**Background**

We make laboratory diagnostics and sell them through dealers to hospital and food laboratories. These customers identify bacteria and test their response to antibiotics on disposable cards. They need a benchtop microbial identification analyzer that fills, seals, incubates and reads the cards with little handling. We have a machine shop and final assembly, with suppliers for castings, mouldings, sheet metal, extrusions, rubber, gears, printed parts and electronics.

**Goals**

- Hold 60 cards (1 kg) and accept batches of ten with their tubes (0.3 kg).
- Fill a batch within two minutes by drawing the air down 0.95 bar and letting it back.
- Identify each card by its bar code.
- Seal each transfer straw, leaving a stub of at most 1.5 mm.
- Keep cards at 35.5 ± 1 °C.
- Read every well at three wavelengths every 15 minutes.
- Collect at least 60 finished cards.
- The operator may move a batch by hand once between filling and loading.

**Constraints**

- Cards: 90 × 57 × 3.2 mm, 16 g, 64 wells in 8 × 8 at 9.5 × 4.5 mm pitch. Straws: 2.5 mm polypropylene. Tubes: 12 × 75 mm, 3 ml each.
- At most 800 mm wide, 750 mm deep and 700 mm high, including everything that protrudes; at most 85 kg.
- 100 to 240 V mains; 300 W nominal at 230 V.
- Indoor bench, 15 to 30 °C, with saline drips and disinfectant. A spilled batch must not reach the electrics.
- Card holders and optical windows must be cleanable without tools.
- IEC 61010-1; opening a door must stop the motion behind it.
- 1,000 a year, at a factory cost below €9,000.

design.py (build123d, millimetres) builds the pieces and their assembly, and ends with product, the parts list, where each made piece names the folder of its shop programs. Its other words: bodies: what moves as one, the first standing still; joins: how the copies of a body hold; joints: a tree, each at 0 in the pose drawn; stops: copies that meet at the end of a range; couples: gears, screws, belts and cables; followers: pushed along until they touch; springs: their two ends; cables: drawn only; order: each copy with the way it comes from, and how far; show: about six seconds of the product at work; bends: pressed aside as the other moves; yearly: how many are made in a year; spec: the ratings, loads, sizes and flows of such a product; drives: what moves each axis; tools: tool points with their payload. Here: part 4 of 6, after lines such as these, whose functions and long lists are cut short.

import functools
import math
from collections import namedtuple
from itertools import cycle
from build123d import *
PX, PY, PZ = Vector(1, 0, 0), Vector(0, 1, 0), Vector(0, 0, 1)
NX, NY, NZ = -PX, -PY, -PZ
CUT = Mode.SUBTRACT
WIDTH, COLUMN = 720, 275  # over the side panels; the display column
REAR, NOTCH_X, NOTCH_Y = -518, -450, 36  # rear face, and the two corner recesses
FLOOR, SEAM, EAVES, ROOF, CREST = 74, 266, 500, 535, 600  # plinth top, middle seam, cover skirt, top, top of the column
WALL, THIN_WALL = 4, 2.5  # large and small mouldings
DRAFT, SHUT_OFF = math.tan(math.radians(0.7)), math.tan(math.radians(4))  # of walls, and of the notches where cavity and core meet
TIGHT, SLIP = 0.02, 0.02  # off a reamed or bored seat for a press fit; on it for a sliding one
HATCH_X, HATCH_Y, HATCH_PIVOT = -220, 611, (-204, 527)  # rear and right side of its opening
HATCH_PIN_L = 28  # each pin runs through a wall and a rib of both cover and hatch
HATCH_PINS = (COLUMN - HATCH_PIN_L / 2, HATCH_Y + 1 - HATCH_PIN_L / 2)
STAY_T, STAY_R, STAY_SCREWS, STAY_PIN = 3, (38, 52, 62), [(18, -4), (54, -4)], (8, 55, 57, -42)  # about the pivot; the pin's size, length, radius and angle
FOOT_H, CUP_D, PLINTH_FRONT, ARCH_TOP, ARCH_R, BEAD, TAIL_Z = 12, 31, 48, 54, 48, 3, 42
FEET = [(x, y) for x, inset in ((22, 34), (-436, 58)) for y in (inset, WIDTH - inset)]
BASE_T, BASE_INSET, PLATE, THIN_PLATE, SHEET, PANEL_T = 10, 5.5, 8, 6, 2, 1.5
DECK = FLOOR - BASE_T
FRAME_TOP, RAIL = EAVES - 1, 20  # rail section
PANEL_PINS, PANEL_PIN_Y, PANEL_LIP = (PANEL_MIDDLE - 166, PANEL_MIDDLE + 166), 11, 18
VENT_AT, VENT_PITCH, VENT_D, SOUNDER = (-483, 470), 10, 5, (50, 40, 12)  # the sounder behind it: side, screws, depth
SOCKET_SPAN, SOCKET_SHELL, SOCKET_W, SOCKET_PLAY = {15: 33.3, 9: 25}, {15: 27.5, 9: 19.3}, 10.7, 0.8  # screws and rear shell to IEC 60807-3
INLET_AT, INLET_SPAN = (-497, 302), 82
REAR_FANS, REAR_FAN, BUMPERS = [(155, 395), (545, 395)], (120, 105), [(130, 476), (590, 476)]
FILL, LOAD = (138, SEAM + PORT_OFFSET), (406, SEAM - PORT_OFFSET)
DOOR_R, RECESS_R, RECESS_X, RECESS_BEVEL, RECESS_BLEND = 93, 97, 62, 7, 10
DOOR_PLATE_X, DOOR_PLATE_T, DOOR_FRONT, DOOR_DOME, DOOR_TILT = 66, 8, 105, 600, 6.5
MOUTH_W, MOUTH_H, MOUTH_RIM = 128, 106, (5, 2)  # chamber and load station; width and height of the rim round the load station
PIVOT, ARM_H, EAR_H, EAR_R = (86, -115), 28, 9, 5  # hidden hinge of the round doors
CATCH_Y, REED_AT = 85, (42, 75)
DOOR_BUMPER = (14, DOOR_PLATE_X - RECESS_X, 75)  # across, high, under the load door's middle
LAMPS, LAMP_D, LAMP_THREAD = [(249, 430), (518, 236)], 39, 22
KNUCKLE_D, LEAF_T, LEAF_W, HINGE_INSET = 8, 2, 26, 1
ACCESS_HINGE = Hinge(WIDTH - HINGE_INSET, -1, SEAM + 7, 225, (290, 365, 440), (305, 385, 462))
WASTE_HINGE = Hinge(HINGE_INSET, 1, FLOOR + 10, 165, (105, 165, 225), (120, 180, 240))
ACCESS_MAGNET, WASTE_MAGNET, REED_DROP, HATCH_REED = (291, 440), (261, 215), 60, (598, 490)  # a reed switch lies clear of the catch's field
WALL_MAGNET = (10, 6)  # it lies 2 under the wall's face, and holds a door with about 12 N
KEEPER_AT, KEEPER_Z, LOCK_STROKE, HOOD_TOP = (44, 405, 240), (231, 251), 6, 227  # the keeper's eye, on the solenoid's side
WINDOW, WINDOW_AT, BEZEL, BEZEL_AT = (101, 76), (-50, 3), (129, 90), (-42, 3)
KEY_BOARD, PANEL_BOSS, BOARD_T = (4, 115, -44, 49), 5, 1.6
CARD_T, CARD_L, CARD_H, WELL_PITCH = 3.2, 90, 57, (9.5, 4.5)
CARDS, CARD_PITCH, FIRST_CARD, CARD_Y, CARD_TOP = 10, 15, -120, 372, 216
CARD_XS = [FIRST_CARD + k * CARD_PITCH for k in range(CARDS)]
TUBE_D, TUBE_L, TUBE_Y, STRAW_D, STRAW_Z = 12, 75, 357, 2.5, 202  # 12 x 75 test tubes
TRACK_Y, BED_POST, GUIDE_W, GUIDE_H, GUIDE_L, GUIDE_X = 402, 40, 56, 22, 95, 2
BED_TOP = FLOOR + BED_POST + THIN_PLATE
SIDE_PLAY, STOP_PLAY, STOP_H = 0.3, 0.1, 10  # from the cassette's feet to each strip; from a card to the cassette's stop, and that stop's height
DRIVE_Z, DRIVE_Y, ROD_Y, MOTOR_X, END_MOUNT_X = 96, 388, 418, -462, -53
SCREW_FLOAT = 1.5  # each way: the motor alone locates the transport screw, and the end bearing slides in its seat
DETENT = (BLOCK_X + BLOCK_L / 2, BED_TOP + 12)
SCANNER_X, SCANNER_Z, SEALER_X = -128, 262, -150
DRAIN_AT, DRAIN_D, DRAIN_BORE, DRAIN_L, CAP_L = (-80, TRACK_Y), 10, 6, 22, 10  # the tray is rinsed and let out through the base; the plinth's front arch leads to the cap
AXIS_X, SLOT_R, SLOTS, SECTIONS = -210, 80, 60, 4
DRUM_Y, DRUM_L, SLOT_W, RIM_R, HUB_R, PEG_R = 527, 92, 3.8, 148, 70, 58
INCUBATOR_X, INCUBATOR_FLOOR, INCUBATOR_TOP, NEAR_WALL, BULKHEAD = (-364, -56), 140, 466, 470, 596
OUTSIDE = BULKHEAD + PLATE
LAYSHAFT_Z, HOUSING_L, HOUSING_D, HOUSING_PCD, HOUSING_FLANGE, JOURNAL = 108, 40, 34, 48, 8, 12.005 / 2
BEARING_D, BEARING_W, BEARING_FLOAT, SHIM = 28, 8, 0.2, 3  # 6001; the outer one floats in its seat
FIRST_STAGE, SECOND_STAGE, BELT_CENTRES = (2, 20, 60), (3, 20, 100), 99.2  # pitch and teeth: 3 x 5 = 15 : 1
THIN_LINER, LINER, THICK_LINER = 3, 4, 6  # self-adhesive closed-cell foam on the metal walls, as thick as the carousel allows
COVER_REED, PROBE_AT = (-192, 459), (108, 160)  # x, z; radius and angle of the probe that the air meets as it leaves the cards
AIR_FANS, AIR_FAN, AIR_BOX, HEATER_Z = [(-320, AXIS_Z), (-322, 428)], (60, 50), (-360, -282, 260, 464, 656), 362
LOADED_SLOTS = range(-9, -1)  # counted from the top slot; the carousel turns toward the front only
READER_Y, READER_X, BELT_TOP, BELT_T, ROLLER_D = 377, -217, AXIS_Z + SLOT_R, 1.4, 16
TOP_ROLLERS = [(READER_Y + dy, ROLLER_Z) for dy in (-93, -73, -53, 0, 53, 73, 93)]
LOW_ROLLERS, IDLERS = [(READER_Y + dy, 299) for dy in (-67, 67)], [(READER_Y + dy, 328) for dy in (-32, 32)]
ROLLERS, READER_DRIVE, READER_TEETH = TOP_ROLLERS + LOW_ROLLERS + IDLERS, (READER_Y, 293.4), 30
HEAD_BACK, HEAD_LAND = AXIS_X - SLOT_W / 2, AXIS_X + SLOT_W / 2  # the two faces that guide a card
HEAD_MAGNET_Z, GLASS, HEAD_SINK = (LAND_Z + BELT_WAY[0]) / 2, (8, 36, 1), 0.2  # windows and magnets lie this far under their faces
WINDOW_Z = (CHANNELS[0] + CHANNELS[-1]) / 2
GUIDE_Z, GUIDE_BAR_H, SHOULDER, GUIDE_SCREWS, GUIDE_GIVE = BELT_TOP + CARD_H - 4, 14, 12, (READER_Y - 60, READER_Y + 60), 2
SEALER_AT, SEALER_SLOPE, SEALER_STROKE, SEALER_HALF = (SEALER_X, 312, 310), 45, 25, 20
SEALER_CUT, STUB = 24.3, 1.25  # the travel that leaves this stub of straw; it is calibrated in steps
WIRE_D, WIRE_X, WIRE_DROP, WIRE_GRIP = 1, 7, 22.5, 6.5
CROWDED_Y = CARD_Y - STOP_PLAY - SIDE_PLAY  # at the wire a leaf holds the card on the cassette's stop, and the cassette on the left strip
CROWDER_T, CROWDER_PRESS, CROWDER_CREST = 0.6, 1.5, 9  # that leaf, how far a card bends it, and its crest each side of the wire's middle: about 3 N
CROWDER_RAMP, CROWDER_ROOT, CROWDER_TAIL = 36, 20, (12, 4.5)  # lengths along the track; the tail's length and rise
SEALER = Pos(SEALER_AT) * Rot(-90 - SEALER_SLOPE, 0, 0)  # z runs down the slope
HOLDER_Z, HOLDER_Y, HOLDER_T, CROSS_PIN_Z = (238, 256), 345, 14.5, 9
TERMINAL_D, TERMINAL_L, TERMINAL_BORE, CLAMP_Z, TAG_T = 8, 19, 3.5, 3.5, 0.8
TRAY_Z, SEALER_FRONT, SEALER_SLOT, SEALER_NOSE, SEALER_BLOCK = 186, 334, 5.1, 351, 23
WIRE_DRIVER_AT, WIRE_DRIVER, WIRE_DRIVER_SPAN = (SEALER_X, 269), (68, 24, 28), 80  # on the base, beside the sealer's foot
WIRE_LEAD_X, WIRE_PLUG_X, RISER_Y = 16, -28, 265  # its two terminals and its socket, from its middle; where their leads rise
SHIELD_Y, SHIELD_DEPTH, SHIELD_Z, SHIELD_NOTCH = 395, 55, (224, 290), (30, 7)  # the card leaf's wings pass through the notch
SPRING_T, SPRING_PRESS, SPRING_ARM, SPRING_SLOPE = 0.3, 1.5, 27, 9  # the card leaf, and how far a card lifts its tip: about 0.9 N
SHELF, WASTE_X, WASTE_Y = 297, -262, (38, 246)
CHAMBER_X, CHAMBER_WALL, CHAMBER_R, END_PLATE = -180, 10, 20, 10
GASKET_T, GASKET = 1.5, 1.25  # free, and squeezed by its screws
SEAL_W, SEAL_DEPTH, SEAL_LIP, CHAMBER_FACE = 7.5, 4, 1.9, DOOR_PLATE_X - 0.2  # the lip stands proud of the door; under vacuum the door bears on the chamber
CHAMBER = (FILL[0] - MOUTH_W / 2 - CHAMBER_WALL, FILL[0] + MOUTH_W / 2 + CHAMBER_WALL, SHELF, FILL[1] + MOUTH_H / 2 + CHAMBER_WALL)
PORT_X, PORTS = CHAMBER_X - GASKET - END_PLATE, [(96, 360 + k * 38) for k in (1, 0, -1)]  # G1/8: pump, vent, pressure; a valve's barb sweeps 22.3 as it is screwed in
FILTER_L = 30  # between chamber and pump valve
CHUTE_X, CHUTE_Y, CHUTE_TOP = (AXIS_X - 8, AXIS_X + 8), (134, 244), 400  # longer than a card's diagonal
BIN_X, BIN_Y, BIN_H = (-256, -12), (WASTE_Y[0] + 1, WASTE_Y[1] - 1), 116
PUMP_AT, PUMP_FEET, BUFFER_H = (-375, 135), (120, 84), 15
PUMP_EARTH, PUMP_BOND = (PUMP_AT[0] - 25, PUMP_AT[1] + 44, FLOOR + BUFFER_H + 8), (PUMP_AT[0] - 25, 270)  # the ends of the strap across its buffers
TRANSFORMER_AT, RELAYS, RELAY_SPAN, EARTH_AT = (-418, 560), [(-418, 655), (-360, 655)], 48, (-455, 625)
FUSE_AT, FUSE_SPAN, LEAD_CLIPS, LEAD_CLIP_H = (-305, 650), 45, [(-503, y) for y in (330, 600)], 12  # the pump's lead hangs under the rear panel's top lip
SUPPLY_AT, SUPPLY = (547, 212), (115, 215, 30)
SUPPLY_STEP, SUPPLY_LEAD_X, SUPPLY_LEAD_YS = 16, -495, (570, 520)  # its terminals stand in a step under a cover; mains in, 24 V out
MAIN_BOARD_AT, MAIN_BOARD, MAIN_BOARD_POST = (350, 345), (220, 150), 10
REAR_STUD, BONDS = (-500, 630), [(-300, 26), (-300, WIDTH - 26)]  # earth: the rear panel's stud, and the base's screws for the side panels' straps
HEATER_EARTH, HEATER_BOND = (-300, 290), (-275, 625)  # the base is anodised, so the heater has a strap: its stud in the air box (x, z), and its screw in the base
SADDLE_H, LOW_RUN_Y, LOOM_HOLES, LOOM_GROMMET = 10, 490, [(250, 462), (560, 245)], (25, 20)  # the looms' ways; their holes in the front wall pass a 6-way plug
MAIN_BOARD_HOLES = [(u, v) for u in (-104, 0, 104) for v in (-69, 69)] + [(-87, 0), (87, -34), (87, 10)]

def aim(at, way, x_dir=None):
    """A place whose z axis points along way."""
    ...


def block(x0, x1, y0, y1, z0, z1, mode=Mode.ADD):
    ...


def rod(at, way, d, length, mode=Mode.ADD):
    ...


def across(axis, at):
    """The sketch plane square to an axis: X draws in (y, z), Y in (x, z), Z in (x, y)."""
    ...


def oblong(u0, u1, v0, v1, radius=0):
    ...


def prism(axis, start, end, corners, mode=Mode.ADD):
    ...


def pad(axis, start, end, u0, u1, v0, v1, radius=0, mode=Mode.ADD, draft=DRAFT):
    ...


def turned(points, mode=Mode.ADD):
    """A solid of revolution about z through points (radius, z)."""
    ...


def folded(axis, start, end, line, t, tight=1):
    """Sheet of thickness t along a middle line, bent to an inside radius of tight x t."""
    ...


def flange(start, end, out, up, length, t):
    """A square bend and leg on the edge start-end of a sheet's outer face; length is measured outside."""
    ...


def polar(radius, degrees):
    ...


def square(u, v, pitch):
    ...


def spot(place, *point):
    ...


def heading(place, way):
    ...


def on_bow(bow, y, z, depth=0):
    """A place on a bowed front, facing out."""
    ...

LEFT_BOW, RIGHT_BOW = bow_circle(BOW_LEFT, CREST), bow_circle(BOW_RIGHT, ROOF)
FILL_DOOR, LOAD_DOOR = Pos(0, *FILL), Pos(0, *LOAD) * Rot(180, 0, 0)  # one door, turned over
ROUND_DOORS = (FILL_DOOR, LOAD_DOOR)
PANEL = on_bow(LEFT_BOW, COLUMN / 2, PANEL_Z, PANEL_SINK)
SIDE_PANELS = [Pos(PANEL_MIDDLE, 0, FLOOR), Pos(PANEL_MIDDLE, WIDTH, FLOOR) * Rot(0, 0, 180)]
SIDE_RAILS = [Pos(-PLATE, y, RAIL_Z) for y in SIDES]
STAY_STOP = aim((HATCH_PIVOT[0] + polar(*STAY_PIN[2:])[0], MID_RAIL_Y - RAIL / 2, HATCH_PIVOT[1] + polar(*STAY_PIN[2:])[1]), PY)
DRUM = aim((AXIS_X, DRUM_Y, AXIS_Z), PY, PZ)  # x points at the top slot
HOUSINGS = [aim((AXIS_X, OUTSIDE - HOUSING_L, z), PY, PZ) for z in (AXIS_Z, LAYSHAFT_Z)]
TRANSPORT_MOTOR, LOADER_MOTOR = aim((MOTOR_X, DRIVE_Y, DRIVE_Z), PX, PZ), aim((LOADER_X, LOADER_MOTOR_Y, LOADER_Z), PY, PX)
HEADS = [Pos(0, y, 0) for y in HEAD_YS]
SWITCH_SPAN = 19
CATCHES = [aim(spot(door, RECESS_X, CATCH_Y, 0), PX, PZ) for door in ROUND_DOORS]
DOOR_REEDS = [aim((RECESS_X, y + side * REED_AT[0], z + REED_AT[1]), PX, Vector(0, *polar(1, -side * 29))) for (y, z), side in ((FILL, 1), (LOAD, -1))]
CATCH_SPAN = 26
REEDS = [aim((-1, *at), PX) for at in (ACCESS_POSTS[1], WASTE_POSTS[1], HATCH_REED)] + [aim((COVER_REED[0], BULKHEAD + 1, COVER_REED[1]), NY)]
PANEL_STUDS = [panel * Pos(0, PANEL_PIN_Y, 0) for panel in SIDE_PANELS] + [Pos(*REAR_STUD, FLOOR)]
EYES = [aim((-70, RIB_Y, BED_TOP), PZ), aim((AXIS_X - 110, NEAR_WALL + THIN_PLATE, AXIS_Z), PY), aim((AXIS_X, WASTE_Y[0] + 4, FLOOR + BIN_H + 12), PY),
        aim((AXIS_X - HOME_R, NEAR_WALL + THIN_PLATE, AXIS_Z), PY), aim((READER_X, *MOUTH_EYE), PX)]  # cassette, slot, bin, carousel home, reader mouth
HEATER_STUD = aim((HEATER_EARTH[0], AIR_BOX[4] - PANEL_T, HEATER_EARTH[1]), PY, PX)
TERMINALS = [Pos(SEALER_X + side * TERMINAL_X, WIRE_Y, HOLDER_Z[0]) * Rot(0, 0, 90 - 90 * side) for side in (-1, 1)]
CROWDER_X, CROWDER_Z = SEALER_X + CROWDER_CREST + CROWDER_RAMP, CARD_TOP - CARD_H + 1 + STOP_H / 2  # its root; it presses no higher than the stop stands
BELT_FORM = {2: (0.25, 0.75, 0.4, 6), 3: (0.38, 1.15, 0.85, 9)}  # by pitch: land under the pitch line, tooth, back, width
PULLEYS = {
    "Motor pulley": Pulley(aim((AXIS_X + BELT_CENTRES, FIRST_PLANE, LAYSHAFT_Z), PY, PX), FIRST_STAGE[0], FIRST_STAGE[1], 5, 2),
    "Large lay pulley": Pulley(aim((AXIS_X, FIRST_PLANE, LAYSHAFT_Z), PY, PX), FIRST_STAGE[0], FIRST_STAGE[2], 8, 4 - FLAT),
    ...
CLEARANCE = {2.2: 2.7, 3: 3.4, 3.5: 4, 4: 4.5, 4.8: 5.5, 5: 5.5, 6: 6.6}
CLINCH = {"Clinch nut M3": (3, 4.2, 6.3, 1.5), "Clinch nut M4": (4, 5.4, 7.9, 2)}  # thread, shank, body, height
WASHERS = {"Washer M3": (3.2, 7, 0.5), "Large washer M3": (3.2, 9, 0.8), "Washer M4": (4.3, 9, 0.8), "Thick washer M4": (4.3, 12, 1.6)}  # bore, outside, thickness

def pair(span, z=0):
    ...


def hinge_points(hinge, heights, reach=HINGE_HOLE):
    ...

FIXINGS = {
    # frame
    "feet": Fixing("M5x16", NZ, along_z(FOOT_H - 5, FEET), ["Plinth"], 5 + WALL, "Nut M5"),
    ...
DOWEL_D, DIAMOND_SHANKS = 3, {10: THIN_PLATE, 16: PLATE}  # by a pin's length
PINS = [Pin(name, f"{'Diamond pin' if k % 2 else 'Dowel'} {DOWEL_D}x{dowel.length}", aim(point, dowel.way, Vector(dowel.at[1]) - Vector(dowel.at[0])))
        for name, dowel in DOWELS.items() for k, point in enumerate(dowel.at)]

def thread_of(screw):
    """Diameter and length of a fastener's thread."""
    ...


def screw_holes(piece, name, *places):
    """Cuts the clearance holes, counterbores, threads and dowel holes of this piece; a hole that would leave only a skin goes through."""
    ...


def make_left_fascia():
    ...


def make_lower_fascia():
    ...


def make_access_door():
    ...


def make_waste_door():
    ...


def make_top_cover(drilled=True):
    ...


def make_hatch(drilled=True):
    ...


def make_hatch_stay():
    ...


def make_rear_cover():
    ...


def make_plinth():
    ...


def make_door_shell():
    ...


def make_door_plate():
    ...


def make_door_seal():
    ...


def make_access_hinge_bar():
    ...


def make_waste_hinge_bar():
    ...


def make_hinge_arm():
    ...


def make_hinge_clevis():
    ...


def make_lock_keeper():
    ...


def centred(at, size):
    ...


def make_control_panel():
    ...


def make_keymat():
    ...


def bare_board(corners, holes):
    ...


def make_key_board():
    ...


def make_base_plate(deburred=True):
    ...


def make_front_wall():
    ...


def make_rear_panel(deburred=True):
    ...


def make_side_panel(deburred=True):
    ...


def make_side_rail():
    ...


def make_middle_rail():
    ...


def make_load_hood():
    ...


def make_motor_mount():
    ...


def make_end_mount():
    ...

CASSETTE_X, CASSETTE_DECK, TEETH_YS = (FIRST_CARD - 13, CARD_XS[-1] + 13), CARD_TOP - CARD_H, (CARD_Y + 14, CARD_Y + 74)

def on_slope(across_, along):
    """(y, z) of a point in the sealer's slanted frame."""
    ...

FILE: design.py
def make_wire_holder():
    with BuildPart() as holder:
        block(SEALER_X - 15, SEALER_X + 15, HOLDER_Y, HOLDER_Y + HOLDER_T, *HOLDER_Z)
        for place in TERMINALS:
            rod(place.position, PZ, TERMINAL_D, TERMINAL_L, CUT)
            rod(spot(place, 0, 0, CLAMP_Z), heading(place, PX), CLEARANCE[3], TERMINAL_D, CUT)  # the way to the set screw
        screw_holes(holder, "Wire holder")
    return holder.part


def make_wire_terminal():
    r, bore = TERMINAL_D / 2 + TIGHT, TERMINAL_BORE / 2
    with BuildPart() as terminal:  # knurled where it sits in the holder; M3 for the wire's set screw and for the lead's tag
        turned([(bore, 0), (r - 0.3, 0), (r, 0.3), (r, TERMINAL_L - 0.3), (r - 0.3, TERMINAL_L), (0, TERMINAL_L), (0, WIRE_GRIP + 0.9), (bore, WIRE_GRIP + 0.25)])
        rod((0, 0, CLAMP_Z), PX, 3, TERMINAL_D, CUT)
        rod((0, 0, TERMINAL_L), NZ, 3, 6, CUT)
    return terminal.part


def make_cutting_wire():
    with BuildPart() as wire:
        with BuildLine(Plane.XZ):
            Line((-WIRE_X, WIRE_GRIP), (-WIRE_X, WIRE_X - WIRE_DROP))
            ThreePointArc((-WIRE_X, WIRE_X - WIRE_DROP), (0, -WIRE_DROP), (WIRE_X, WIRE_X - WIRE_DROP))
            Line((WIRE_X, WIRE_X - WIRE_DROP), (WIRE_X, WIRE_GRIP))
        with BuildSketch(Plane.XY.offset(WIRE_GRIP)):
            with Locations((-WIRE_X, 0)):
                Circle(WIRE_D / 2)
        sweep()
    return wire.part


def make_card_leaf():
    y, tip = HOLDER_Y + HOLDER_T + SPRING_T / 2, CARD_TOP - SPRING_PRESS + SPRING_T / 2 + SEALER_CUT * math.sin(math.radians(SEALER_SLOPE))
    (run, fall), (reach, rise) = polar(SPRING_ARM, SPRING_SLOPE), polar(7, 30)
    with BuildPart() as wings:
        folded("Y", -8, 0, [(-7 - reach, rise), (-7, 0), (7, 0), (7 + reach, rise)], SPRING_T, 4)
    with BuildPart() as leaf:  # only its tip presses on a card's top edge; the cards run in under its wings, and its heel stays 2.5 above them
        folded("X", SEALER_X - 6, SEALER_X + 6, [(y, HOLDER_Z[1]), (y, tip + fall), (y + run, tip)], SPRING_T, 4)
        add(Pos(SEALER_X, y + run, tip) * Rot(-SPRING_SLOPE, 0, 0) * wings.part)
        screw_holes(leaf, "Card leaf")
    return leaf.part


def make_crowding_leaf():
    root, crest, (run, rise) = NEAR_WALL - CROWDER_T / 2, CROWDED_Y + CARD_L - CROWDER_PRESS + CROWDER_T / 2, CROWDER_TAIL
    with BuildPart() as leaf:  # drawn free; its ramp gathers a card that stands out as far as its straw lets it, and its tail one that comes back
        folded("Z", CROWDER_Z - STOP_H / 2, CROWDER_Z + STOP_H / 2, [(CROWDER_X + CROWDER_ROOT, root), (CROWDER_X, root), (SEALER_X + CROWDER_CREST, crest), (SEALER_X - CROWDER_CREST, crest),
                                                                     (SEALER_X - CROWDER_CREST - run, crest + rise)], CROWDER_T, 5)
        screw_holes(leaf, "Crowding leaf")
    return leaf.part


def make_sealer_housing():
    t, outer, front = PANEL_T, SEALER_HALF + PANEL_T, SEALER_FRONT
    top = TRAY_Z + 16
    with BuildPart() as housing:
        block(SEALER_X - outer + 2 * t, SEALER_X + outer - 2 * t, front - t, front, FLOOR + 8, top)
        for side in (-1, 1):
            x = SEALER_X + side * outer
            flange((x - side * 2 * t, front, FLOOR + 8), (x - side * 2 * t, front, top), PX * side, NY, 10, t)
            prism("X", x - side * t, x, [(284, FLOOR + 2 * t), (front - 8, FLOOR + 2 * t), (front - 8, FLOOR + 8), (front - 2 * t, FLOOR + 8), (front - 2 * t, top + 10), (SEALER_NOSE, top + 30), (SEALER_NOSE, 304),
                                         (*on_slope(-SEALER_BLOCK, -12), 3), (*on_slope(30, -12), 3), (284, 230)])
            flange((x - side * t, 284, FLOOR + 2 * t), (x - side * t, front - 8, FLOOR + 2 * t), NZ, PX * side, 18, t)
        with BuildSketch(across("X", SEALER_X)):  # the way to the cross pin
            with Locations(on_slope(0, CROSS_PIN_Z + 6)):
                SlotOverall(22, 9, rotation=-SEALER_SLOPE)
        extrude(amount=outer, both=True, mode=CUT)
        screw_holes(housing, "Sealer housing")
    return housing.part


def make_sealer_shield():
    x, back = SEALER_HALF + 1.5 * PANEL_T, SHIELD_Y - SHIELD_DEPTH
    with BuildPart() as shield:
        folded("Z", *SHIELD_Z, [(SEALER_X - x, back), (SEALER_X - x, SHIELD_Y), (SEALER_X + x, SHIELD_Y), (SEALER_X + x, back)], PANEL_T)
        with Locations((SEALER_X, SHIELD_Y, SHIELD_Z[0])):
            Box(SHIELD_NOTCH[0], 2 * PANEL_T, 2 * SHIELD_NOTCH[1], mode=CUT)
        screw_holes(shield, "Sealer shield")
    return shield.part


def make_sealer_cover():
    (y, z), nose = on_slope(-SEALER_BLOCK - PANEL_T / 2, -9.5), SEALER_NOSE - PANEL_T / 2
    with BuildPart() as cover:
        folded("X", SEALER_X - SEALER_HALF + 0.5, SEALER_X + SEALER_HALF - 0.5, [(y, z), (nose, z - (nose - y) * math.tan(math.radians(SEALER_SLOPE))), (nose, 292)], PANEL_T)
        screw_holes(cover, "Sealer cover")
    return cover.part


def make_chain_tray():
    x, z = SEALER_HALF - PANEL_T / 2, TRAY_Z - PANEL_T / 2
    with BuildPart() as tray:
        folded("Y", 292, 329, [(SEALER_X - x, z - 16), (SEALER_X - x, z), (SEALER_X + x, z), (SEALER_X + x, z - 16)], PANEL_T)
        screw_holes(tray, "Chain tray")
    return tray.part


# ================================================================ vacuum chamber and waste
def mouth():
    return oblong(*centred(FILL, (MOUTH_W, MOUTH_H)), 8)


def make_vacuum_chamber():
    with BuildPart() as chamber:
        prism("X", CHAMBER_X, CHAMBER_FACE, oblong(*CHAMBER, CHAMBER_R))
        prism("X", CHAMBER_X, CHAMBER_FACE, mouth(), CUT)
        screw_holes(chamber, "Vacuum chamber")
    return chamber.part


def make_end_plate():
    with BuildPart() as plate:
        prism("X", PORT_X, PORT_X + END_PLATE, oblong(*CHAMBER, CHAMBER_R))
        for y, z in PORTS:
            rod((PORT_X, y, z), PX, 9.73, END_PLATE, CUT)  # G1/8
        screw_holes(plate, "End plate")
    return plate.part


def make_end_gasket():
    with BuildPart() as gasket:
        prism("X", CHAMBER_X - (GASKET + GASKET_T) / 2, CHAMBER_X + (GASKET_T - GASKET) / 2, oblong(*CHAMBER, CHAMBER_R))
        prism("X", CHAMBER_X - (GASKET + GASKET_T) / 2, CHAMBER_X + (GASKET_T - GASKET) / 2, mouth(), CUT)
        screw_holes(gasket, "End gasket")
    return gasket.part


def make_waste_housing():
    y, half = WASTE_Y[0] - SHEET / 2, SHEET / 2
    with BuildPart() as housing:
        folded("X", WASTE_X, -PLATE - 0.5, [(y - 18, FLOOR + half), (y, FLOOR + half), (y, SHELF - half), (WASTE_Y[1] + PLATE, SHELF - half)], SHEET)
        prism("Z", SHELF - SHEET, SHELF, oblong(CHUTE_X[0] + 1, CHUTE_X[1] - 1, *CHUTE_Y, 2), CUT)
        rod(FIXINGS["chamber guide"].at[0] + PZ, NZ, 14, SHEET + 1, CUT)
        rod(EYES[2].position, NY, 6, THIN_PLATE, CUT)
        screw_holes(housing, "Waste housing")
    return housing.part


def make_waste_back():
    x, z = WASTE_X - SHEET / 2, FLOOR + SHEET / 2
    with BuildPart() as back:  # keeps a hand in the waste compartment from the pump and the mains
        folded("Y", WASTE_Y[0] - SHEET, WASTE_Y[1] + PLATE, [(x - 19, z), (x, z), (x, SHELF - SHEET)], SHEET)
        screw_holes(back, "Waste back")
    return back.part


def make_partition():
    with BuildPart() as wall:
        block(WASTE_X, -PLATE - 0.5, WASTE_Y[1], WASTE_Y[1] + PLATE, FLOOR, SHELF - SHEET)
        screw_holes(wall, "Partition")
    return wall.part


def make_chute_back():
    x, (y0, y1) = CHUTE_X[0], CHUTE_Y
    low, high = Vector(x + 1, y1 - 2, SHELF + 8), Vector(x + 1, y1 + 26, SHELF + 48)
    out = Vector(0, high.Z - low.Z, low.Y - high.Y).normalized()
    with BuildPart() as chute:
        prism("X", x - 1, x, [(y0, SHELF + 2), (y1 - 4, SHELF + 2), (low.Y, low.Z), (high.Y, high.Z), (high.Y, CHUTE_TOP, 4), (y0, CHUTE_TOP)])
        flange((x, y0 + 4, SHELF + 2), (x, y1 - 4, SHELF + 2), NZ, NX, 16, 1)
        flange((x - 1, y0, SHELF + 6), (x - 1, y0, CHUTE_TOP), NY, PX, 16.5, 1)
        flange(low - PX * 2, high - PX * 2, out, PX, 16.5, 1)
        screw_holes(chute, "Chute back")
    return chute.part


def make_chute_front():
    x, (y0, y1) = CHUTE_X[1], CHUTE_Y
    with BuildPart() as chute:
        prism("X", x, x + 1, [(y0 - 2, SHELF + 2), (y1, SHELF + 2), (y1 + 28, SHELF + 44), (y1 + 28, BELT_TOP - 6, 4), (y0 + 30, CHUTE_TOP), (y0 - 2, CHUTE_TOP)])
        flange((x, CHAMBER[1] + 4, SHELF + 2), (x, y1, SHELF + 2), NZ, PX, 16, 1)
        screw_holes(chute, "Chute front")
    return chute.part


def bin_body(depth=0):
    with BuildPart() as body:
        pad("Z", FLOOR + BIN_H + bool(depth), FLOOR + depth, BIN_X[0] + depth, BIN_X[1] - depth, BIN_Y[0] + depth, BIN_Y[1] - depth, 12 - depth, draft=0.02)
        fillet(body.edges().group_by(Axis.Z)[0], 6 - depth)
    return body.part


def make_waste_bin():
    middle, top = sum(BIN_Y) / 2, FLOOR + BIN_H
    with BuildPart() as tub:
        add(bin_body())
        prism("Z", top - THIN_WALL, top, oblong(BIN_X[1] - 10, BIN_X[1] + 22, middle - 50, middle + 50, 8))  # grip
        add(bin_body(THIN_WALL), mode=CUT)
    return tub.part


# ================================================================ bought parts, to their catalogue sizes
def hexagon(z, flats, height, mode=Mode.ADD):
    prism("Z", z, z + height, [polar(flats / math.sqrt(3), 60 * k) for k in range(6)], mode)


HEAD = {3: (5.7, 1.65, 2), 4: (7.6, 2.2, 2.5), 5: (9.5, 2.75, 3), 6: (10.5, 3.3, 4), 2.2: (4.2, 1.8, 1.5), 3.5: (6.6, 2.9, 2.5), 4.8: (9.1, 3.9, 3)}  # across, high, key


def make_screw(size):
    """ISO 7380 button head screw, or a pan head screw that cuts its own thread."""
    d, length = thread_of(size)
    wide, high, key = HEAD[d]
    with BuildPart() as screw:
        turned([(0, -length), (0.39 * d, -length), (d / 2, 0.12 * d - length), (d / 2, 0), (wide / 2, 0), (wide / 2, 0.3 * high), (0.3 * wide, high), (0, high)])
        hexagon(0.4 * high, key, high, CUT)
    return screw.part


def make_countersunk_screw(size):
    d, length = thread_of(size)
    with BuildPart() as screw:
        turned([(0, -length), (0.39 * d, -length), (d / 2, 0.12 * d - length), (d / 2, -0.62 * d), (1.12 * d, 0), (0, 0)])
        hexagon(-0.4 * d, 0.6 * d, d, CUT)
    return screw.part


def make_set_screw(size):
    d, length = thread_of(size)
    with BuildPart() as screw:
        turned([(0, -length), (0.3 * d, -length), (d / 2, 0.2 * d - length), (d / 2, 0), (0, 0)])
        hexagon(-length / 2, d / 2, length, CUT)
    return screw.part


def make_stud(size, d, height, tapped=0, six=False):
    """A round or hexagon body on a male thread, tapped at its other end."""
    thread, length = thread_of(size)
    with BuildPart() as stud:
        hexagon(0, d, height) if six else rod((0, 0, 0), PZ, d, height)
        rod((0, 0, 0), NZ, thread, length)
        if tapped:
            rod((0, 0, height), NZ, thread, tapped, CUT)
    return stud.part


def make_shoulder_screw():
    with BuildPart() as screw:
        turned([(0, -5), (2, -5), (2, 0), (2.49, 0), (2.49, SHOULDER), (4.5, SHOULDER), (4.5, SHOULDER + 4), (0, SHOULDER + 4)])
        hexagon(SHOULDER + 1.5, 2.5, 3, CUT)
    return screw.part


def make_round(d, length, bore=0):
    with BuildPart() as part:
        rod((0, 0, 0), PZ, d, length)
        if bore:
            rod((0, 0, 0), PZ, bore, length, CUT)
    return part.part


def make_diamond_pin(length):
    """A locating pin: round shank, undercut, and a g6 head that keeps two narrow lands, square to x."""
    shank, r, head, neck = DIAMOND_SHANKS[length], DOWEL_D / 2, (DOWEL_D - 0.01) / 2, 0.3 * DOWEL_D
    with BuildPart() as pin:
        turned([(0, 0), (r, 0), (r, shank), (neck, shank), (neck, shank + 0.5), (head, shank + 0.5), (head, length - 1), (neck, length), (0, length)])
        for side in (-1, 1):
            prism("Z", shank, length, [(side * x * DOWEL_D, y * DOWEL_D) for x, y in ((0.1, -0.5), (0.36, 0), (0.1, 0.5), (0.6, 0.5), (0.6, -0.5))], CUT)
    return pin.part


def make_insert():
    with BuildPart() as insert:
        turned(oblong(2, 2.5, -8, 0))
    return insert.part


def make_nut(d, flats, height):
    with BuildPart() as nut:
        hexagon(0, flats, height)
        rod((0, 0, 0), PZ, d, height, CUT)
    return nut.part


def make_clinch_nut(kind):
    d, shank, body, height = CLINCH[kind]
    with BuildPart() as nut:
        turned([(d / 2, -0.9), (shank / 2, -0.9), (shank / 2, 0), (body / 2, 0), (body / 2, height), (d / 2, height)])
    return nut.part


def make_bumper():
    with BuildPart() as bumper:
        turned([(0, -6), (2, -6), (2, 0), (15, 0), (15, 30, 10), (0, 30)])
    return bumper.part


def make_door_bumper():
    wide, high, _ = DOOR_BUMPER
    with BuildPart() as bumper:
        turned([(0, -high), (0.42 * wide, -high), (wide / 2, 0), (0, 0)])
    return bumper.part


def make_saddle():
    with BuildPart() as saddle:
        add(make_stud("Saddle", 8, 3))
        rod((-3, 0, SADDLE_H), PX, 18, 6)
        rod((-4, 0, SADDLE_H), PX, 14, 8, CUT)
        block(-4, 4, 0, 10, SADDLE_H - 1.5, SADDLE_H + 1.5, CUT)  # the looms are snapped in from the side
    return saddle.part


def make_lead_clip():
    with BuildPart() as clip:
        add(make_stud("Lead clip", 8, LEAD_CLIP_H - 4))
        rod((0, -4, LEAD_CLIP_H), PY, 10, 8)
        rod((0, -4, LEAD_CLIP_H), PY, 6.2, 8, CUT)
        block(0, 5, -4, 4, LEAD_CLIP_H - 2, LEAD_CLIP_H + 2, CUT)
    return clip.part


def make_clip():
    with BuildPart() as clip:
        turned(oblong(1.6, 3.5, 0, 0.6))
        block(0, 4, -1.35, 1.35, 0, 0.6, CUT)
    return clip.part


def make_foot():
    with BuildPart() as foot:
        turned([(5.5, 0), (11, 0), (12.5, FOOT_H), (2.75, FOOT_H), (2.75, FOOT_H - 5), (5.5, FOOT_H - 5)])
    return foot.part


def make_hinge_leaf(hinge, moving):
    """One leaf of a closed piano hinge, with every other knuckle; the fixed one holds the pin."""
    pin, x, count = Vector(KNUCKLE_D / 2, hinge.y, hinge.z), (KNUCKLE_D - LEAF_T) * moving, 2 * round(hinge.length / 26) + 1
    name, step = ("Access" if hinge is ACCESS_HINGE else "Waste") + (" hinge moving leaf" if moving else " hinge fixed leaf"), hinge.length / count
    with BuildPart() as leaf:
        block(x, x + LEAF_T, hinge.y + hinge.way * (KNUCKLE_D / 2 + 0.3), hinge.y + hinge.way * LEAF_W, hinge.z, hinge.z + hinge.length)
        for k in range(moving, count, 2):
            rod(pin + PZ * (k * step + 0.1), PZ, KNUCKLE_D, step - 0.2)
            block(x, x + LEAF_T, hinge.y, hinge.y + hinge.way * KNUCKLE_D, hinge.z + k * step + 0.1, hinge.z + (k + 1) * step - 0.1)
        rod(pin, PZ, 4 + 0.06 * moving, hinge.length, CUT if moving else Mode.ADD)
        for y, z in hinge_points(hinge, hinge.fixed if moving else hinge.moving):
            rod((x, y, z), PX, 8.5, LEAF_T, CUT)
        screw_holes(leaf, name)
    return leaf.part


def make_stepper(side, length, pitch, shaft=5):
    """NEMA stepper: end caps, laminations, pilot and socket."""
    with BuildPart() as motor:
        for z0, z1, corner in ((-length, 9 - length, 3), (9 - length, -8, 5), (-8, 0, 3)):
            prism("Z", z0, z1, [(i * a, j * b) for i, j, flip in ((1, 1, 1), (-1, 1, -1), (-1, -1, 1), (1, -1, -1)) for a, b in ((side / 2, side / 2 - corner), (side / 2 - corner, side / 2))[::flip]])
        rod((0, 0, 0), PZ, 22, 2)
        rod((0, 0, 2), NZ, shaft + 0.1, 20, CUT)
        for x, y in square(0, 0, pitch):
            rod((x, y, 0), NZ, 3, 5, CUT)
        block(-6, 6, -side / 2 - 4, -side / 2, 1 - length, 8 - length)
    return motor.part


def make_rotor():
    with BuildPart() as rotor:
        rod((0, 0, -18), PZ, 5, 42)
        block(-3, 3, 2, 3, 9, 24, CUT)
    return rotor.part


def make_lead_screw(length, journal=0):
    with BuildPart() as screw:
        rod((0, 0, -18), PZ, 8, length + 18)
        if journal:
            rod((0, 0, length), PZ, 5.005, journal)  # 5 k5
    return screw.part


def make_lead_nut():
    with BuildPart() as nut:
        turned([(4, -11.5), (5.1, -11.5), (5.1, 0), (11, 0), (11, 3.5), (4, 3.5)])
        with PolarLocations(8, 4, 45):
            Cylinder(1.7, 8, mode=CUT)
    return nut.part


def make_sealer_motor():
    with BuildPart() as motor:  # can-stack linear stepper
        prism("Z", -11, -10, [(0, -28, 4), (18, 0, 13), (0, 28, 4), (-18, 0, 13)])
        turned([(0, -38), (6, -38), (6, -30), (13, -30), (13, -10), (4.95, -10), (4.95, -6), (0, -6)])
        rod((0, 0, -38), PZ, 3.6, 40, CUT)
        screw_holes(motor, "Sealer motor", SEALER)
    return motor.part


def make_sealer_rod():
    with BuildPart() as spindle:
        turned([(0, -72), (1.75, -72), (1.75, CROSS_PIN_Z - 2.5), (1.5, CROSS_PIN_Z - 2.5), (1.5, CROSS_PIN_Z + 2), (0, CROSS_PIN_Z + 2)])
    return spindle.part


def pitch_radius(pitch, teeth):
    return pitch * teeth / (2 * math.pi)


def make_pulley(name):
    """Timing pulley with the middle of its teeth at z = 0, and its hub above. The large ones have no flanges, so that a belt slides on from the side."""
    _, pitch, teeth, bore, _ = PULLEYS[name]
    land, tooth, _, width = BELT_FORM[pitch]
    r, half, hub = pitch_radius(pitch, teeth) - land, width / 2 + 0.5, max(bore / 2 + 5, 8)
    with BuildPart() as pulley:
        prism("Z", -half, half, [polar(r - drop, (k + part) * 360 / teeth) for k in range(teeth) for part, drop in ((0, 0), (0.35, 0), (0.45, tooth), (0.9, tooth))])
        for z in (-half - 1, half) if teeth < FIRST_STAGE[2] else ():
            rod((0, 0, z), PZ, 2 * r + 4, 1)
        rod((0, 0, half), PZ, 2 * hub, 8)
        rod((0, 0, -10), PZ, bore, 30, CUT)
        rod((0, 0, half + 4.5), PX, 3, hub, CUT)
    return pulley.part


def make_belt(pitch, wheels):
    """An endless belt round wheels (x, y, teeth), counter-clockwise; 0 teeth is a roller, -1 a roller on its back."""
    land, tooth, back, width = BELT_FORM[pitch]
    thick, roller = land + tooth + back, ROLLER_D / 2

    def radii(teeth):
        return {0: (roller, roller + thick), -1: (-roller - thick, -roller)}.get(teeth) or (pitch_radius(pitch, teeth) - land, pitch_radius(pitch, teeth) + back)

    def loop(side):
        circles, runs = [(Vector(x, y), radii(teeth)[side]) for x, y, teeth in wheels], []
        for (a, ra), (b, rb) in zip(circles, circles[1:] + circles[:1]):
            normal = (b - a).normalized().rotate(Axis.Z, -math.degrees(math.acos((ra - rb) / (b - a).length)))
            runs.append(Edge.make_line(a + normal * ra, b + normal * rb))
        return Wire(runs + [Edge.make_tangent_arc(a @ 1, a % 1, b @ 0) for a, b in zip(runs, runs[1:] + runs[:1])])

    with BuildPart() as belt:
        extrude(Face(loop(1), [loop(0)]), width / 2, both=True)
    return belt.part


def make_fan(side, pitch, hole):
    with BuildPart() as fan:
        prism("Z", 0, 25, oblong(*centred((0, 0), (side, side)), 4))
        rod((0, 0, 0), PZ, side - 3, 25, CUT)
        rod((0, 0, 0), PZ, 0.42 * side, 23)
        with PolarLocations(0, 2, 45, 180):
            Box(side - 1, 3, 2.5, align=(Align.CENTER, Align.CENTER, Align.MIN))
        with PolarLocations(0.32 * side, 7):
            with Locations(Location((0, 0, 13), (50, 0, 0))):
                Box(0.28 * side, 1, 0.17 * side + 6)
        for x, y in square(0, 0, pitch):
            rod((x, y, 0), PZ, hole, 25, CUT)
    return fan.part


def make_fan_guard():
    side, pitch = REAR_FAN
    with BuildPart() as guard:
        prism("Z", 0, 4, oblong(*centred((0, 0), (side + 3, side + 3)), 6))
        rod((0, 0, 4), PZ, side + 2, 8)
        with BuildSketch():
            for r in range(12, side // 2 - 3, 8):
                Circle(side // 2 + 9 - r)
                Circle(side // 2 + 4 - r, mode=CUT)
            with PolarLocations(0, 2, 45, 180):
                Rectangle(side, 4, mode=CUT)
        extrude(amount=12, mode=CUT)
        for x, y in square(0, 0, pitch):
            rod((x, y, 0), PZ, 5.2, 4, CUT)
    return guard.part


def make_slotted_switch():
    with BuildPart() as switch:
        block(-12.5, 12.5, -3.2, 3.2, -3, 0)
        block(-6, 6, -3.2, 3.2, 0, 14)
        block(-2.5, 2.5, -4, 4, 4, 14, CUT)
        for point in pair(SWITCH_SPAN):
            rod(point, NZ, 3.4, 3, CUT)
    return switch.part


def make_barrel_sensor(d, thread, body):
    """A threaded sensor that looks along z, with its tip at z = 0."""
    with BuildPart() as sensor:
        rod((0, 0, 0), NZ, d, thread)
        hexagon(-thread - 3, d + 3, 3)
        rod((0, 0, -thread - 3), NZ, d, body)
    return sensor.part

def make_thermistor():
    with BuildPart() as probe:
        turned([(0, -16), (1.2, -16), (1.2, -6), (2, -6), (2, 0), (0, 0)])
        hexagon(0, 7, 4)
    return probe.part


def make_card_probe():
    with BuildPart() as probe:
        add(make_barrel_sensor(6, THIN_PLATE, 12))
        turned([(0, 0), (0.8, 0), (0.8, THIN_LINER + 0.4, 0.7), (0, THIN_LINER + 0.4)])
    return probe.part


def make_glass():
    with BuildPart() as glass:
        prism("X", 0, GLASS[2], oblong(*centred((0, WINDOW_Z), GLASS)))
    return glass.part


def make_door_catch():
    with BuildPart() as catch:
        with BuildSketch():
            SlotOverall(CATCH_SPAN + 12, 11)
        extrude(amount=DOOR_PLATE_X - RECESS_X)
        for point in pair(CATCH_SPAN):
            rod(point, PZ, 3, 4, CUT)
    return catch.part


def make_lamp():
    with BuildPart() as lamp:
        turned([(0, -22), (LAMP_THREAD / 2, -22), (LAMP_THREAD / 2, 0), (LAMP_D / 2, 0), (LAMP_D / 2, 1.5), (LAMP_D / 2 - 3, 3), (15.5, 3), (15.5, 2.5), (13, 4), (0, 4)])
    return lamp.part


def make_display():
    with BuildPart() as display:
        block(-104, 2, -43.5, 49.5, -PANEL_BOSS - BOARD_T, -PANEL_BOSS)
        block(*centred(WINDOW_AT, (WINDOW[0] + 3, WINDOW[1] + 3)), -PANEL_BOSS, 0)
        block(-85, -15, -20, 25, -PANEL_BOSS - BOARD_T - 4, -PANEL_BOSS - BOARD_T)
        screw_holes(display, "Display", PANEL)
    return display.part


def make_plunger_body():
    with BuildPart() as body:
        rod((0, 0, 0), NZ, 8, 16)
        rod((0, 0, 0), NZ, 4.6, 4.5, CUT)
    return body.part


def make_plunger_ball():
    with BuildPart() as ball:
        with Locations((0, 0, -0.75)):
            Sphere(2.25)
    return ball.part


def make_lock_solenoid():
    x, y, z = KEEPER_AT
    with BuildPart() as solenoid:
        block(x - 8, x + 8, y + 3, y + 33, HOOD_TOP, z + 8)
        rod((x, y + 3, z), PY, 5.1, 28, CUT)
        screw_holes(solenoid, "Lock solenoid")
    return solenoid.part


def make_scanner():
    with BuildPart() as scanner:
        prism("Z", SCANNER_Z, SCANNER_Z + 26, oblong(SCANNER_X - 21, SCANNER_X + 21, 416, 462, 3))
        block(SCANNER_X - 14, SCANNER_X + 14, 424, 442, SCANNER_Z, SCANNER_Z + 1, CUT)
        screw_holes(scanner, "Barcode scanner")
    return scanner.part


def make_air_heater():
    x, y = AIR_FANS[0][0], AIR_BOX[4] - PANEL_T
    with BuildPart() as heater:
        block(x - 32, x + 32, y - 42, y, HEATER_Z - 14, HEATER_Z + 14)
        with Locations((x, y - 25, HEATER_Z)):
            with GridLocations(5, 0, 12, 1):
                Box(3.5, 28, 30, mode=CUT)
        screw_holes(heater, "Air heater")
    return heater.part


def make_grommet(hole, bore, wall):
    r, lip = hole / 2, hole / 2 + 2
    with BuildPart() as grommet:
        turned([(bore / 2, -wall - 1.5), (lip, -wall - 1.5), (lip, -wall), (r, -wall), (r, 0), (lip, 0), (lip, 1.5), (bore / 2, 1.5)])
    return grommet.part


def make_valve(length, coil):
    """A body on a G1/8 nipple, with a passage and, for a valve, a coil and a hose barb."""
    with BuildPart() as valve:
        rod((0, 0, 0), NZ, 9.73, 7)
        hexagon(0, 17, 6)
        rod((0, 0, 6), PZ, 20, length)
        if coil:
            rod((0, 0, 6 + length), PZ, 24, coil)
            rod((0, 0, 6 + length / 2), PX, 7, 22)
            rod((0, 0, 6 + length / 2), PX, 4, 22, CUT)
        rod((0, 0, -7), PZ, 4, 15 + length / 2, CUT)
    return valve.part


def make_intake_filter():
    with BuildPart() as housing:
        rod((0, 0, 0), NZ, 9.73, 7)
        hexagon(0, 17, 6)
        rod((0, 0, 6), PZ, 24, FILTER_L - 6)
        rod((0, 0, FILTER_L), NZ, 9.73, 8, CUT)
        rod((0, 0, -7), PZ, 4, FILTER_L, CUT)
    return housing.part


def make_pump():
    (x, y), z = PUMP_AT, FLOOR + BUFFER_H
    with BuildPart() as pump:
        prism("Z", z, z + 3, oblong(*centred(PUMP_AT, (PUMP_FEET[0] + 16, PUMP_FEET[1] + 16)), 6))
        block(x - 40, x + 40, y - 22, y + 22, z + 3, z + 20)
        rod((x - 42, y, z + 50), PX, 80, 84)
        for side in (-1, 1):  # two heads in series
            block(x + side * 42, x + side * 76, y - 32, y + 32, z + 14, z + 100)
            rod((x + side * 52, y, z + 100), PZ, 72, 22)
            rod((x + side * 52, y, z + 122), PZ, 7, 14)
        rod((x - 20, y, z + 111), PX, 8, 40)
        rod(PUMP_EARTH, NZ, 12, PUMP_EARTH[2] - z)
        screw_holes(pump, "Vacuum pump")
    return pump.part


def make_transformer():
    with BuildPart() as transformer:
        turned([(3.3, 0), (50, 0, 10), (50, 62, 10), (3.3, 62)])
    return transformer.part


def make_relay():
    with BuildPart() as relay:
        block(-22, 22, -29, 29, 0, 3)
        block(-22, 22, -18.5, 18.5, 3, 24)
        for x, y in square(0, 0, 26):
            rod((x, y, 24), PZ, 7, 2)
        for side in (-1, 1):
            rod((0, side * RELAY_SPAN / 2, 0), PZ, 4.5, 3, CUT)
    return relay.part


def make_fuse_holder():
    x, y = FUSE_AT
    with BuildPart() as holder:
        block(x - 7, x + 7, y - FUSE_SPAN / 2 - 5, y + FUSE_SPAN / 2 + 5, FLOOR, FLOOR + 3)
        block(x - 7, x + 7, y - 17, y + 17, FLOOR + 3, FLOOR + 18)
        screw_holes(holder, "Fuse holder")
    return holder.part


def make_wire_driver():
    (x, y), (length, width, height) = WIRE_DRIVER_AT, WIRE_DRIVER
    with BuildPart() as driver:
        prism("Z", FLOOR, FLOOR + 3, oblong(*centred(WIRE_DRIVER_AT, (WIRE_DRIVER_SPAN + 10, width)), 4))
        prism("Z", FLOOR + 3, FLOOR + height, oblong(*centred(WIRE_DRIVER_AT, (length, width)), 2))
        for side in (-1, 1):
            rod((x + side * WIRE_LEAD_X, RISER_Y, FLOOR + height), PZ, 7, 2)
        prism("Z", FLOOR + height, FLOOR + height + 2, oblong(*centred((x + WIRE_PLUG_X, y - 2), (6, 13))))
        screw_holes(driver, "Wire driver")
    return driver.part


def make_sounder():
    side, _, depth = SOUNDER
    with BuildPart() as sounder:
        prism("Y", NOTCH_Y + SHEET, NOTCH_Y + SHEET + depth, oblong(*centred(VENT_AT, (side, side)), 4))
        rod((VENT_AT[0], NOTCH_Y + SHEET, VENT_AT[1]), PY, side - 4, 4, CUT)
        screw_holes(sounder, "Sounder")
    return sounder.part


def make_wire_tag():
    with BuildPart() as tag:
        rod((0, 0, 0), PZ, 6, TAG_T)
        block(-1.7, 1.7, 0, 6.6, 0, TAG_T)
        block(-1.7, 1.7, 3.2, 6.6, 0, 10)
        rod((0, 0, 0), PZ, 3.2, TAG_T, CUT)
    return tag.part


def make_earth_tag():
    with BuildPart() as tag:
        rod((0, 0, 0), PZ, 8, 0.8)
        block(-2, 2, 0, 9, 0, 0.8)
        block(-2, 2, 7, 16, 0, 4)
        rod((0, 0, 0), PZ, 4.3, 0.8, CUT)
    return tag.part


def make_power_supply():
    x, (y0, y1, z0, z1) = REAR + SHEET, centred(SUPPLY_AT, SUPPLY)
    with BuildPart() as supply:
        block(x, x + SUPPLY[2], y0, y1, z0, z1)
        block(x + SUPPLY_STEP, x + SUPPLY[2], y0 + 2, y1 - 2, z0, z0 + SUPPLY_STEP, CUT)
        for k in range(9):
            rod((x + SUPPLY_STEP, SUPPLY_AT[0] + (k - 4) * 9.5, z0 + SUPPLY_STEP / 2), PX, 6, 2)
        screw_holes(supply, "Power supply")
    return supply.part


def make_terminal_cover():
    (x0, x1), (y0, y1, z0, _) = [REAR + SHEET + dx for dx in (SUPPLY_STEP, SUPPLY[2])], centred(SUPPLY_AT, SUPPLY)
    with BuildPart() as cover:  # the leads leave it downward, through notches that pass no finger
        block(x0, x1, y0 + 2, y1 - 2, z0, z0 + SUPPLY_STEP)
        block(x0, x1 - PANEL_T, y0 + 2, y1 - 2, z0 + PANEL_T, z0 + SUPPLY_STEP, CUT)
        for y in SUPPLY_LEAD_YS:
            prism("Z", z0, z0 + PANEL_T, oblong(x0 - 4, SUPPLY_LEAD_X + 3.5, y - 3.5, y + 3.5, 3), CUT)
    return cover.part


def make_drain_cap():
    r = DRAIN_D / 2
    with BuildPart() as cap:  # it is stretched over the drain
        turned([(0, -1.5), (r + 1.5, -1.5, 1), (r + 1.5, CAP_L), (r - 0.1, CAP_L), (r - 0.1, 0), (0, 0)])
    return cap.part


def make_mains_inlet():
    (x, z), y = INLET_AT, WIDTH - NOTCH_Y
    with BuildPart() as inlet:  # IEC 60320 C14
        prism("Y", y, y + 3, [(x - 14, z - 38, 4), (x, z - 48, 5), (x + 14, z - 38, 4), (x + 14, z + 38, 4), (x, z + 48, 5), (x - 14, z + 38, 4)])
        prism("Y", y - 42, y, oblong(*centred(INLET_AT, (22, 71.5)), 2))
        prism("Y", y - 14, y + 3, [(x - 8, z - 34), (x + 4, z - 34), (x + 8, z - 30), (x + 8, z - 14), (x + 4, z - 10), (x - 8, z - 10)], CUT)
        for dx, dz in ((-2, -29), (2, -22), (-2, -15)):
            block(x + dx - 2, x + dx + 2, y - 14, y - 1, z + dz - 1, z + dz + 1)
        block(x - 9, x + 9, y + 3, y + 4, z - 6, z + 12)  # fuses and voltage selector
        prism("X", x - 7, x + 7, [(y + 3, z + 16), (y + 4, z + 16), (y + 7, z + 34), (y + 3, z + 34)])  # rocker
        screw_holes(inlet, "Mains inlet")
    return inlet.part


def make_socket(ways):
    span = SOCKET_SPAN[ways]
    with BuildPart() as socket:
        prism("Z", 0, 1, oblong(*centred((0, 0), (span + 6, 12.5)), 1))
        prism("Z", 1, 7, [(4.2 - span / 2, 4, 2), (5.4 - span / 2, -4, 2), (span / 2 - 5.4, -4, 2), (span / 2 - 4.2, 4, 2)])
        prism("Z", -8, 0, oblong(*centred((0, 0), (SOCKET_SHELL[ways], SOCKET_W)), 2))
        for k in range(ways):
            rod(((k - (ways - 1) / 2) * 1.385, 1.42 * (-1) ** k, 7), NZ, 1, 5, CUT)
        for point in pair(span):
            rod(point, PZ, 3.2, 1, CUT)
    return socket.part


def make_main_board():
    return bare_board(oblong(*centred((0, 0), MAIN_BOARD), 2), MAIN_BOARD_HOLES)


def make_card(sealed=False):
    with BuildPart() as card:  # origin: the middle of its left lower edge
        prism("X", -CARD_T / 2, CARD_T / 2, [(0, 1), (8, 0), (CARD_L - 8, 0), (CARD_L, 2), (CARD_L, CARD_H - 2), (CARD_L - 8, CARD_H), (8, CARD_H), (0, CARD_H - 1)])
        with BuildSketch(Plane.YZ):
            with Locations((CARD_L / 2, CARD_H / 2)):
                with GridLocations(*WELL_PITCH, 8, 8):
                    Rectangle(4.5, 2.6)
        extrude(amount=CARD_T, both=True, mode=CUT)
        if sealed:
            rod((0, 0, STRAW_Z - CASSETTE_DECK), NY, STRAW_D, STUB)
    return card.part


def make_tube():
    with BuildPart() as tube:
        turned([(0, 0), (TUBE_D / 2, 0, 5), (TUBE_D / 2, TUBE_L), (TUBE_D / 2 - 0.8, TUBE_L), (TUBE_D / 2 - 0.8, 0.8, 4.2), (0, 0.8)])
    return tube.part


def make_straw():
    with BuildPart() as straw:
        with BuildLine(Plane.YZ):
            FilletPolyline((CARD_Y, STRAW_Z), (TUBE_Y, STRAW_Z), (TUBE_Y, BED_TOP + 2.8), radius=4)
        with BuildSketch(across("Y", CARD_Y)):
            with Locations((0, STRAW_Z)):
                Circle(STRAW_D / 2)
        sweep()
    return straw.part


# ================================================================ assembly
def copies(part, places):
    return [place * part for place in places]


def fasteners(kind, part=None):
    """Every copy of one kind of screw or stud, in the order of the table."""
    part = part or {"S": make_set_screw, "F": make_countersunk_screw}.get(kind[0], make_screw)(kind)
    return [aim(point, fixing.way) * part for fixing in FIXINGS.values() if fixing.screw == kind for point in fixing.at]


def seats(*fixings):
    return [aim(point, FIXINGS[name].way) for name in fixings for point in FIXINGS[name].at]


def washers(kind):
    bore, outside, t = WASHERS[kind]
    return copies(make_round(outside, t, bore), [aim(point, -fixing.way) for fixing in FIXINGS.values() if fixing.washer == kind for point in fixing.at])


def nuts(kind, part, turn=0):
    return [aim(Vector(point) - fixing.way * fixing.grip, -fixing.way) * Rot(0, 0, turn) * part for fixing in FIXINGS.values() if fixing.into == kind for point in fixing.at]


def pins(piece, part):
    return [pin.place * part for pin in PINS if pin.piece == piece]


POST_SEATS = {"left posts": "Left fascia", "lower posts": "Lower fascia", "access posts": "Access door", "waste posts": "Waste door", "guide bar": "Card guide",
              "access bar": "Access door", "waste bar": "Waste door"}
INSERT_PLACES = [place * Pos(0, 0, -FIXINGS[name].grip) for name in POST_SEATS for place in seats(name)]
STUD_TOPS = [stud * Pos(0, 0, t) * Rot(0, 0, turn) for stud, t, turn in zip(PANEL_STUDS, (PANEL_T, PANEL_T, SHEET), (90, -90, -90))]
EARTHS = [Pos(*at, FLOOR) * Rot(0, 0, turn) for at, turn in zip([EARTH_AT] + BONDS, (0, -90, -90))] + STUD_TOPS  # a tag's barrel points along y
PUMP_TAGS = [Pos(*PUMP_BOND, FLOOR) * Rot(0, 0, 180), Pos(PUMP_EARTH)]
HEATER_TAGS = [Pos(*HEATER_BOND, FLOOR), HEATER_STUD * Pos(0, 0, PANEL_T)]
COVER_MAGNET = aim((COVER_REED[0], BULKHEAD - 6, INCUBATOR_TOP - 6.5 * 0.009), NZ + PY * 0.009)
HEAD_WINDOWS = [head * Pos(x, 0, 0) for head in HEADS for x in (HEAD_BACK - HEAD_SINK - GLASS[2], HEAD_LAND + HEAD_SINK)]
HEAD_MAGNETS = [head * aim((HEAD_LAND + way * HEAD_SINK, 0, HEAD_MAGNET_Z), PX * way) for head in HEADS for way in (-1, 1)]
WIRE_TAGS = [Pos(place.position + PZ * TERMINAL_L) for place in TERMINALS]
HATCH_MAGNET = aim((-WALL - 10 * DRAFT, HATCH_REED[0], FRAME_TOP + 9), NX + NZ * DRAFT)
BEARING_SEATS = [housing * Pos(0, 0, z) for housing in HOUSINGS for z in (0, HOUSING_L - BEARING_W)]
END_BEARING, SCREW_L = aim((END_MOUNT_X + SCREW_FLOAT, DRIVE_Y, DRIVE_Z), PX), END_MOUNT_X + SCREW_FLOAT - MOTOR_X
PLUNGERS = [aim((DETENT[0], TRACK_Y + side * GUIDE_W / 2, DETENT[1]), PY * side) for side in (-1, 1)]
CROSS_PIN = SEALER * Pos(0, 0, CROSS_PIN_Z) * Rot(0, 90, 0)
IN_SLOT = aim((SLOT_R + CARD_H, 0, -DRUM_L / 2), NX, NY)
CARD_PLACES = [Pos(x, CARD_Y, CASSETTE_DECK) for x in CARD_XS]
SEALED_PLACES = [DRUM * Rot(0, 0, slot * 360 / SLOTS) * IN_SLOT for slot in (0, *LOADED_SLOTS)]
LAMP_PLACES = [on_bow(bow, *at) for bow, at in zip((LEFT_BOW, RIGHT_BOW), LAMPS)]
PORT_PLACES = [aim((x, *at), NX, barb) for x, at, barb in zip((PORT_X - FILTER_L, PORT_X, PORT_X), PORTS, (PZ, NY, PZ))]
DOOR_MAGNETS = [door * aim((DOOR_PLATE_X, *at), PX) for door, side in zip(ROUND_DOORS, (1, -1)) for at in ((CATCH_Y, 0), (REED_AT[0], side * REED_AT[1]))]
READER_LOOP = [(*TOP_ROLLERS[-1], 0), (*TOP_ROLLERS[0], 0), (*LOW_ROLLERS[0], 0), (*IDLERS[0], -1), (*READER_DRIVE, READER_TEETH), (*IDLERS[1], -1), (*LOW_ROLLERS[1], 0)]
AIR_FAN_PLACES = [aim((x, y, z), way, PX) for (x, z), y, way in zip(AIR_FANS, (OUTSIDE, OUTSIDE + 25), (PY, NY))]  # a fan blows toward its struts: into the plenum, and back over the heater
REAR_FAN_PLACES = [aim((x, *at), way, PY) for at, x, way in zip(REAR_FANS, (REAR + SHEET, REAR + SHEET + 25), (PX, NX))]  # out at the left, in at the right
HERE = Location()

if __name__ == "__main__":
    assembly = Compound(children=[
        HERE * make_base_plate(),  # Base plate
        HERE * make_plinth(),  # Plinth
        *copies(make_foot(), [Pos(*at) for at in FEET]),  # Foot
        *copies(make_nut(5, 8, 4.7), [Pos(*at, FOOT_H + WALL) for at in FEET]),  # Nut M5
        HERE * make_front_wall(),  # Front wall
        HERE * make_rear_panel(),  # Rear panel
        HERE * make_rear_cover(),  # Rear cover
        *copies(make_side_rail(), SIDE_RAILS),  # Side rail
        HERE * make_middle_rail(),  # Middle rail
        *copies(make_side_panel(), SIDE_PANELS),  # Side panel
        *copies(make_round(4, 14), [Pos(x, y, DECK) for y in (PANEL_PIN_Y, WIDTH - PANEL_PIN_Y) for x in PANEL_PINS]),  # Panel pin
        HERE * make_top_cover(),  # Top cover
        HERE * make_hatch(),  # Hatch
        *copies(make_round(4, HATCH_PIN_L), [aim((HATCH_PIVOT[0], y, HATCH_PIVOT[1]), PY) for y in HATCH_PINS]),  # Hatch pin
        HERE * make_hatch_stay(),  # Hatch stay
        STAY_STOP * make_round(*STAY_PIN[:2]),  # Stay pin
        HERE * make_left_fascia(),  # Left fascia
        HERE * make_lower_fascia(),  # Lower fascia
        HERE * make_access_door(),  # Access door
        HERE * make_waste_door(),  # Waste door
        *copies(make_insert(), INSERT_PLACES),  # Insert
        HERE * make_hinge_leaf(ACCESS_HINGE, 0),  # Access hinge fixed leaf
        HERE * make_hinge_leaf(ACCESS_HINGE, 1),  # Access hinge moving leaf
        HERE * make_hinge_leaf(WASTE_HINGE, 0),  # Waste hinge fixed leaf
        HERE * make_hinge_leaf(WASTE_HINGE, 1),  # Waste hinge moving leaf
        HERE * make_access_hinge_bar(),  # Access hinge bar
        HERE * make_waste_hinge_bar(),  # Waste hinge bar
        HATCH_MAGNET * make_round(12, 8),  # Hatch magnet
        *copies(make_grommet(*LOOM_GROMMET, PLATE), [aim((0, *at), PX) for at in LOOM_HOLES]),  # Loom grommet
        *copies(make_round(*WALL_MAGNET), [aim((-PLATE, *at), PX) for at in (ACCESS_MAGNET, WASTE_MAGNET)]),  # Wall magnet
        *copies(make_barrel_sensor(6, PLATE - 1, 15), REEDS),  # Reed switch
        *copies(make_door_shell(), ROUND_DOORS),  # Door shell
        *copies(make_door_plate(), ROUND_DOORS),  # Door plate
        *copies(make_hinge_arm(), ROUND_DOORS),  # Hinge arm
        *copies(make_hinge_clevis(), ROUND_DOORS),  # Hinge clevis
        *copies(make_round(5, 45), [door * Pos(*PIVOT, -22.5) for door in ROUND_DOORS]),  # Hinge pin
        *copies(make_round(8, 3), DOOR_MAGNETS),  # Door magnet
        *copies(make_door_catch(), CATCHES),  # Door catch
        *copies(make_door_catch(), DOOR_REEDS),  # Door switch
        FILL_DOOR * make_door_seal(),  # Door seal
        aim((RECESS_X, LOAD[0], LOAD[1] - DOOR_BUMPER[2]), NX) * make_door_bumper(),  # Door bumper
        HERE * make_lock_keeper(),  # Lock keeper
        HERE * make_load_hood(),  # Load hood
        HERE * make_lock_solenoid(),  # Lock solenoid
        aim(Vector(KEEPER_AT) + PY, PY) * make_round(5, 30),  # Lock plunger
        *copies(make_lamp(), LAMP_PLACES),  # Signal lamp
        *copies(make_nut(LAMP_THREAD, 27, 5), [place * Pos(0, 0, -WALL - 5.1) for place in LAMP_PLACES]),  # Lamp nut
        PANEL * make_control_panel(),  # Control panel
        PANEL * make_keymat(),  # Keymat
        PANEL * make_display(),  # Display
        PANEL * Pos(0, 0, -PANEL_BOSS - BOARD_T) * make_key_board(),  # Key board
        HERE * make_motor_mount(),  # Motor mount
        HERE * make_end_mount(),  # End mount
        TRANSPORT_MOTOR * make_stepper(42.3, 48, 31, 8),  # Transport motor
        TRANSPORT_MOTOR * make_lead_screw(SCREW_L, 7),  # Transport screw
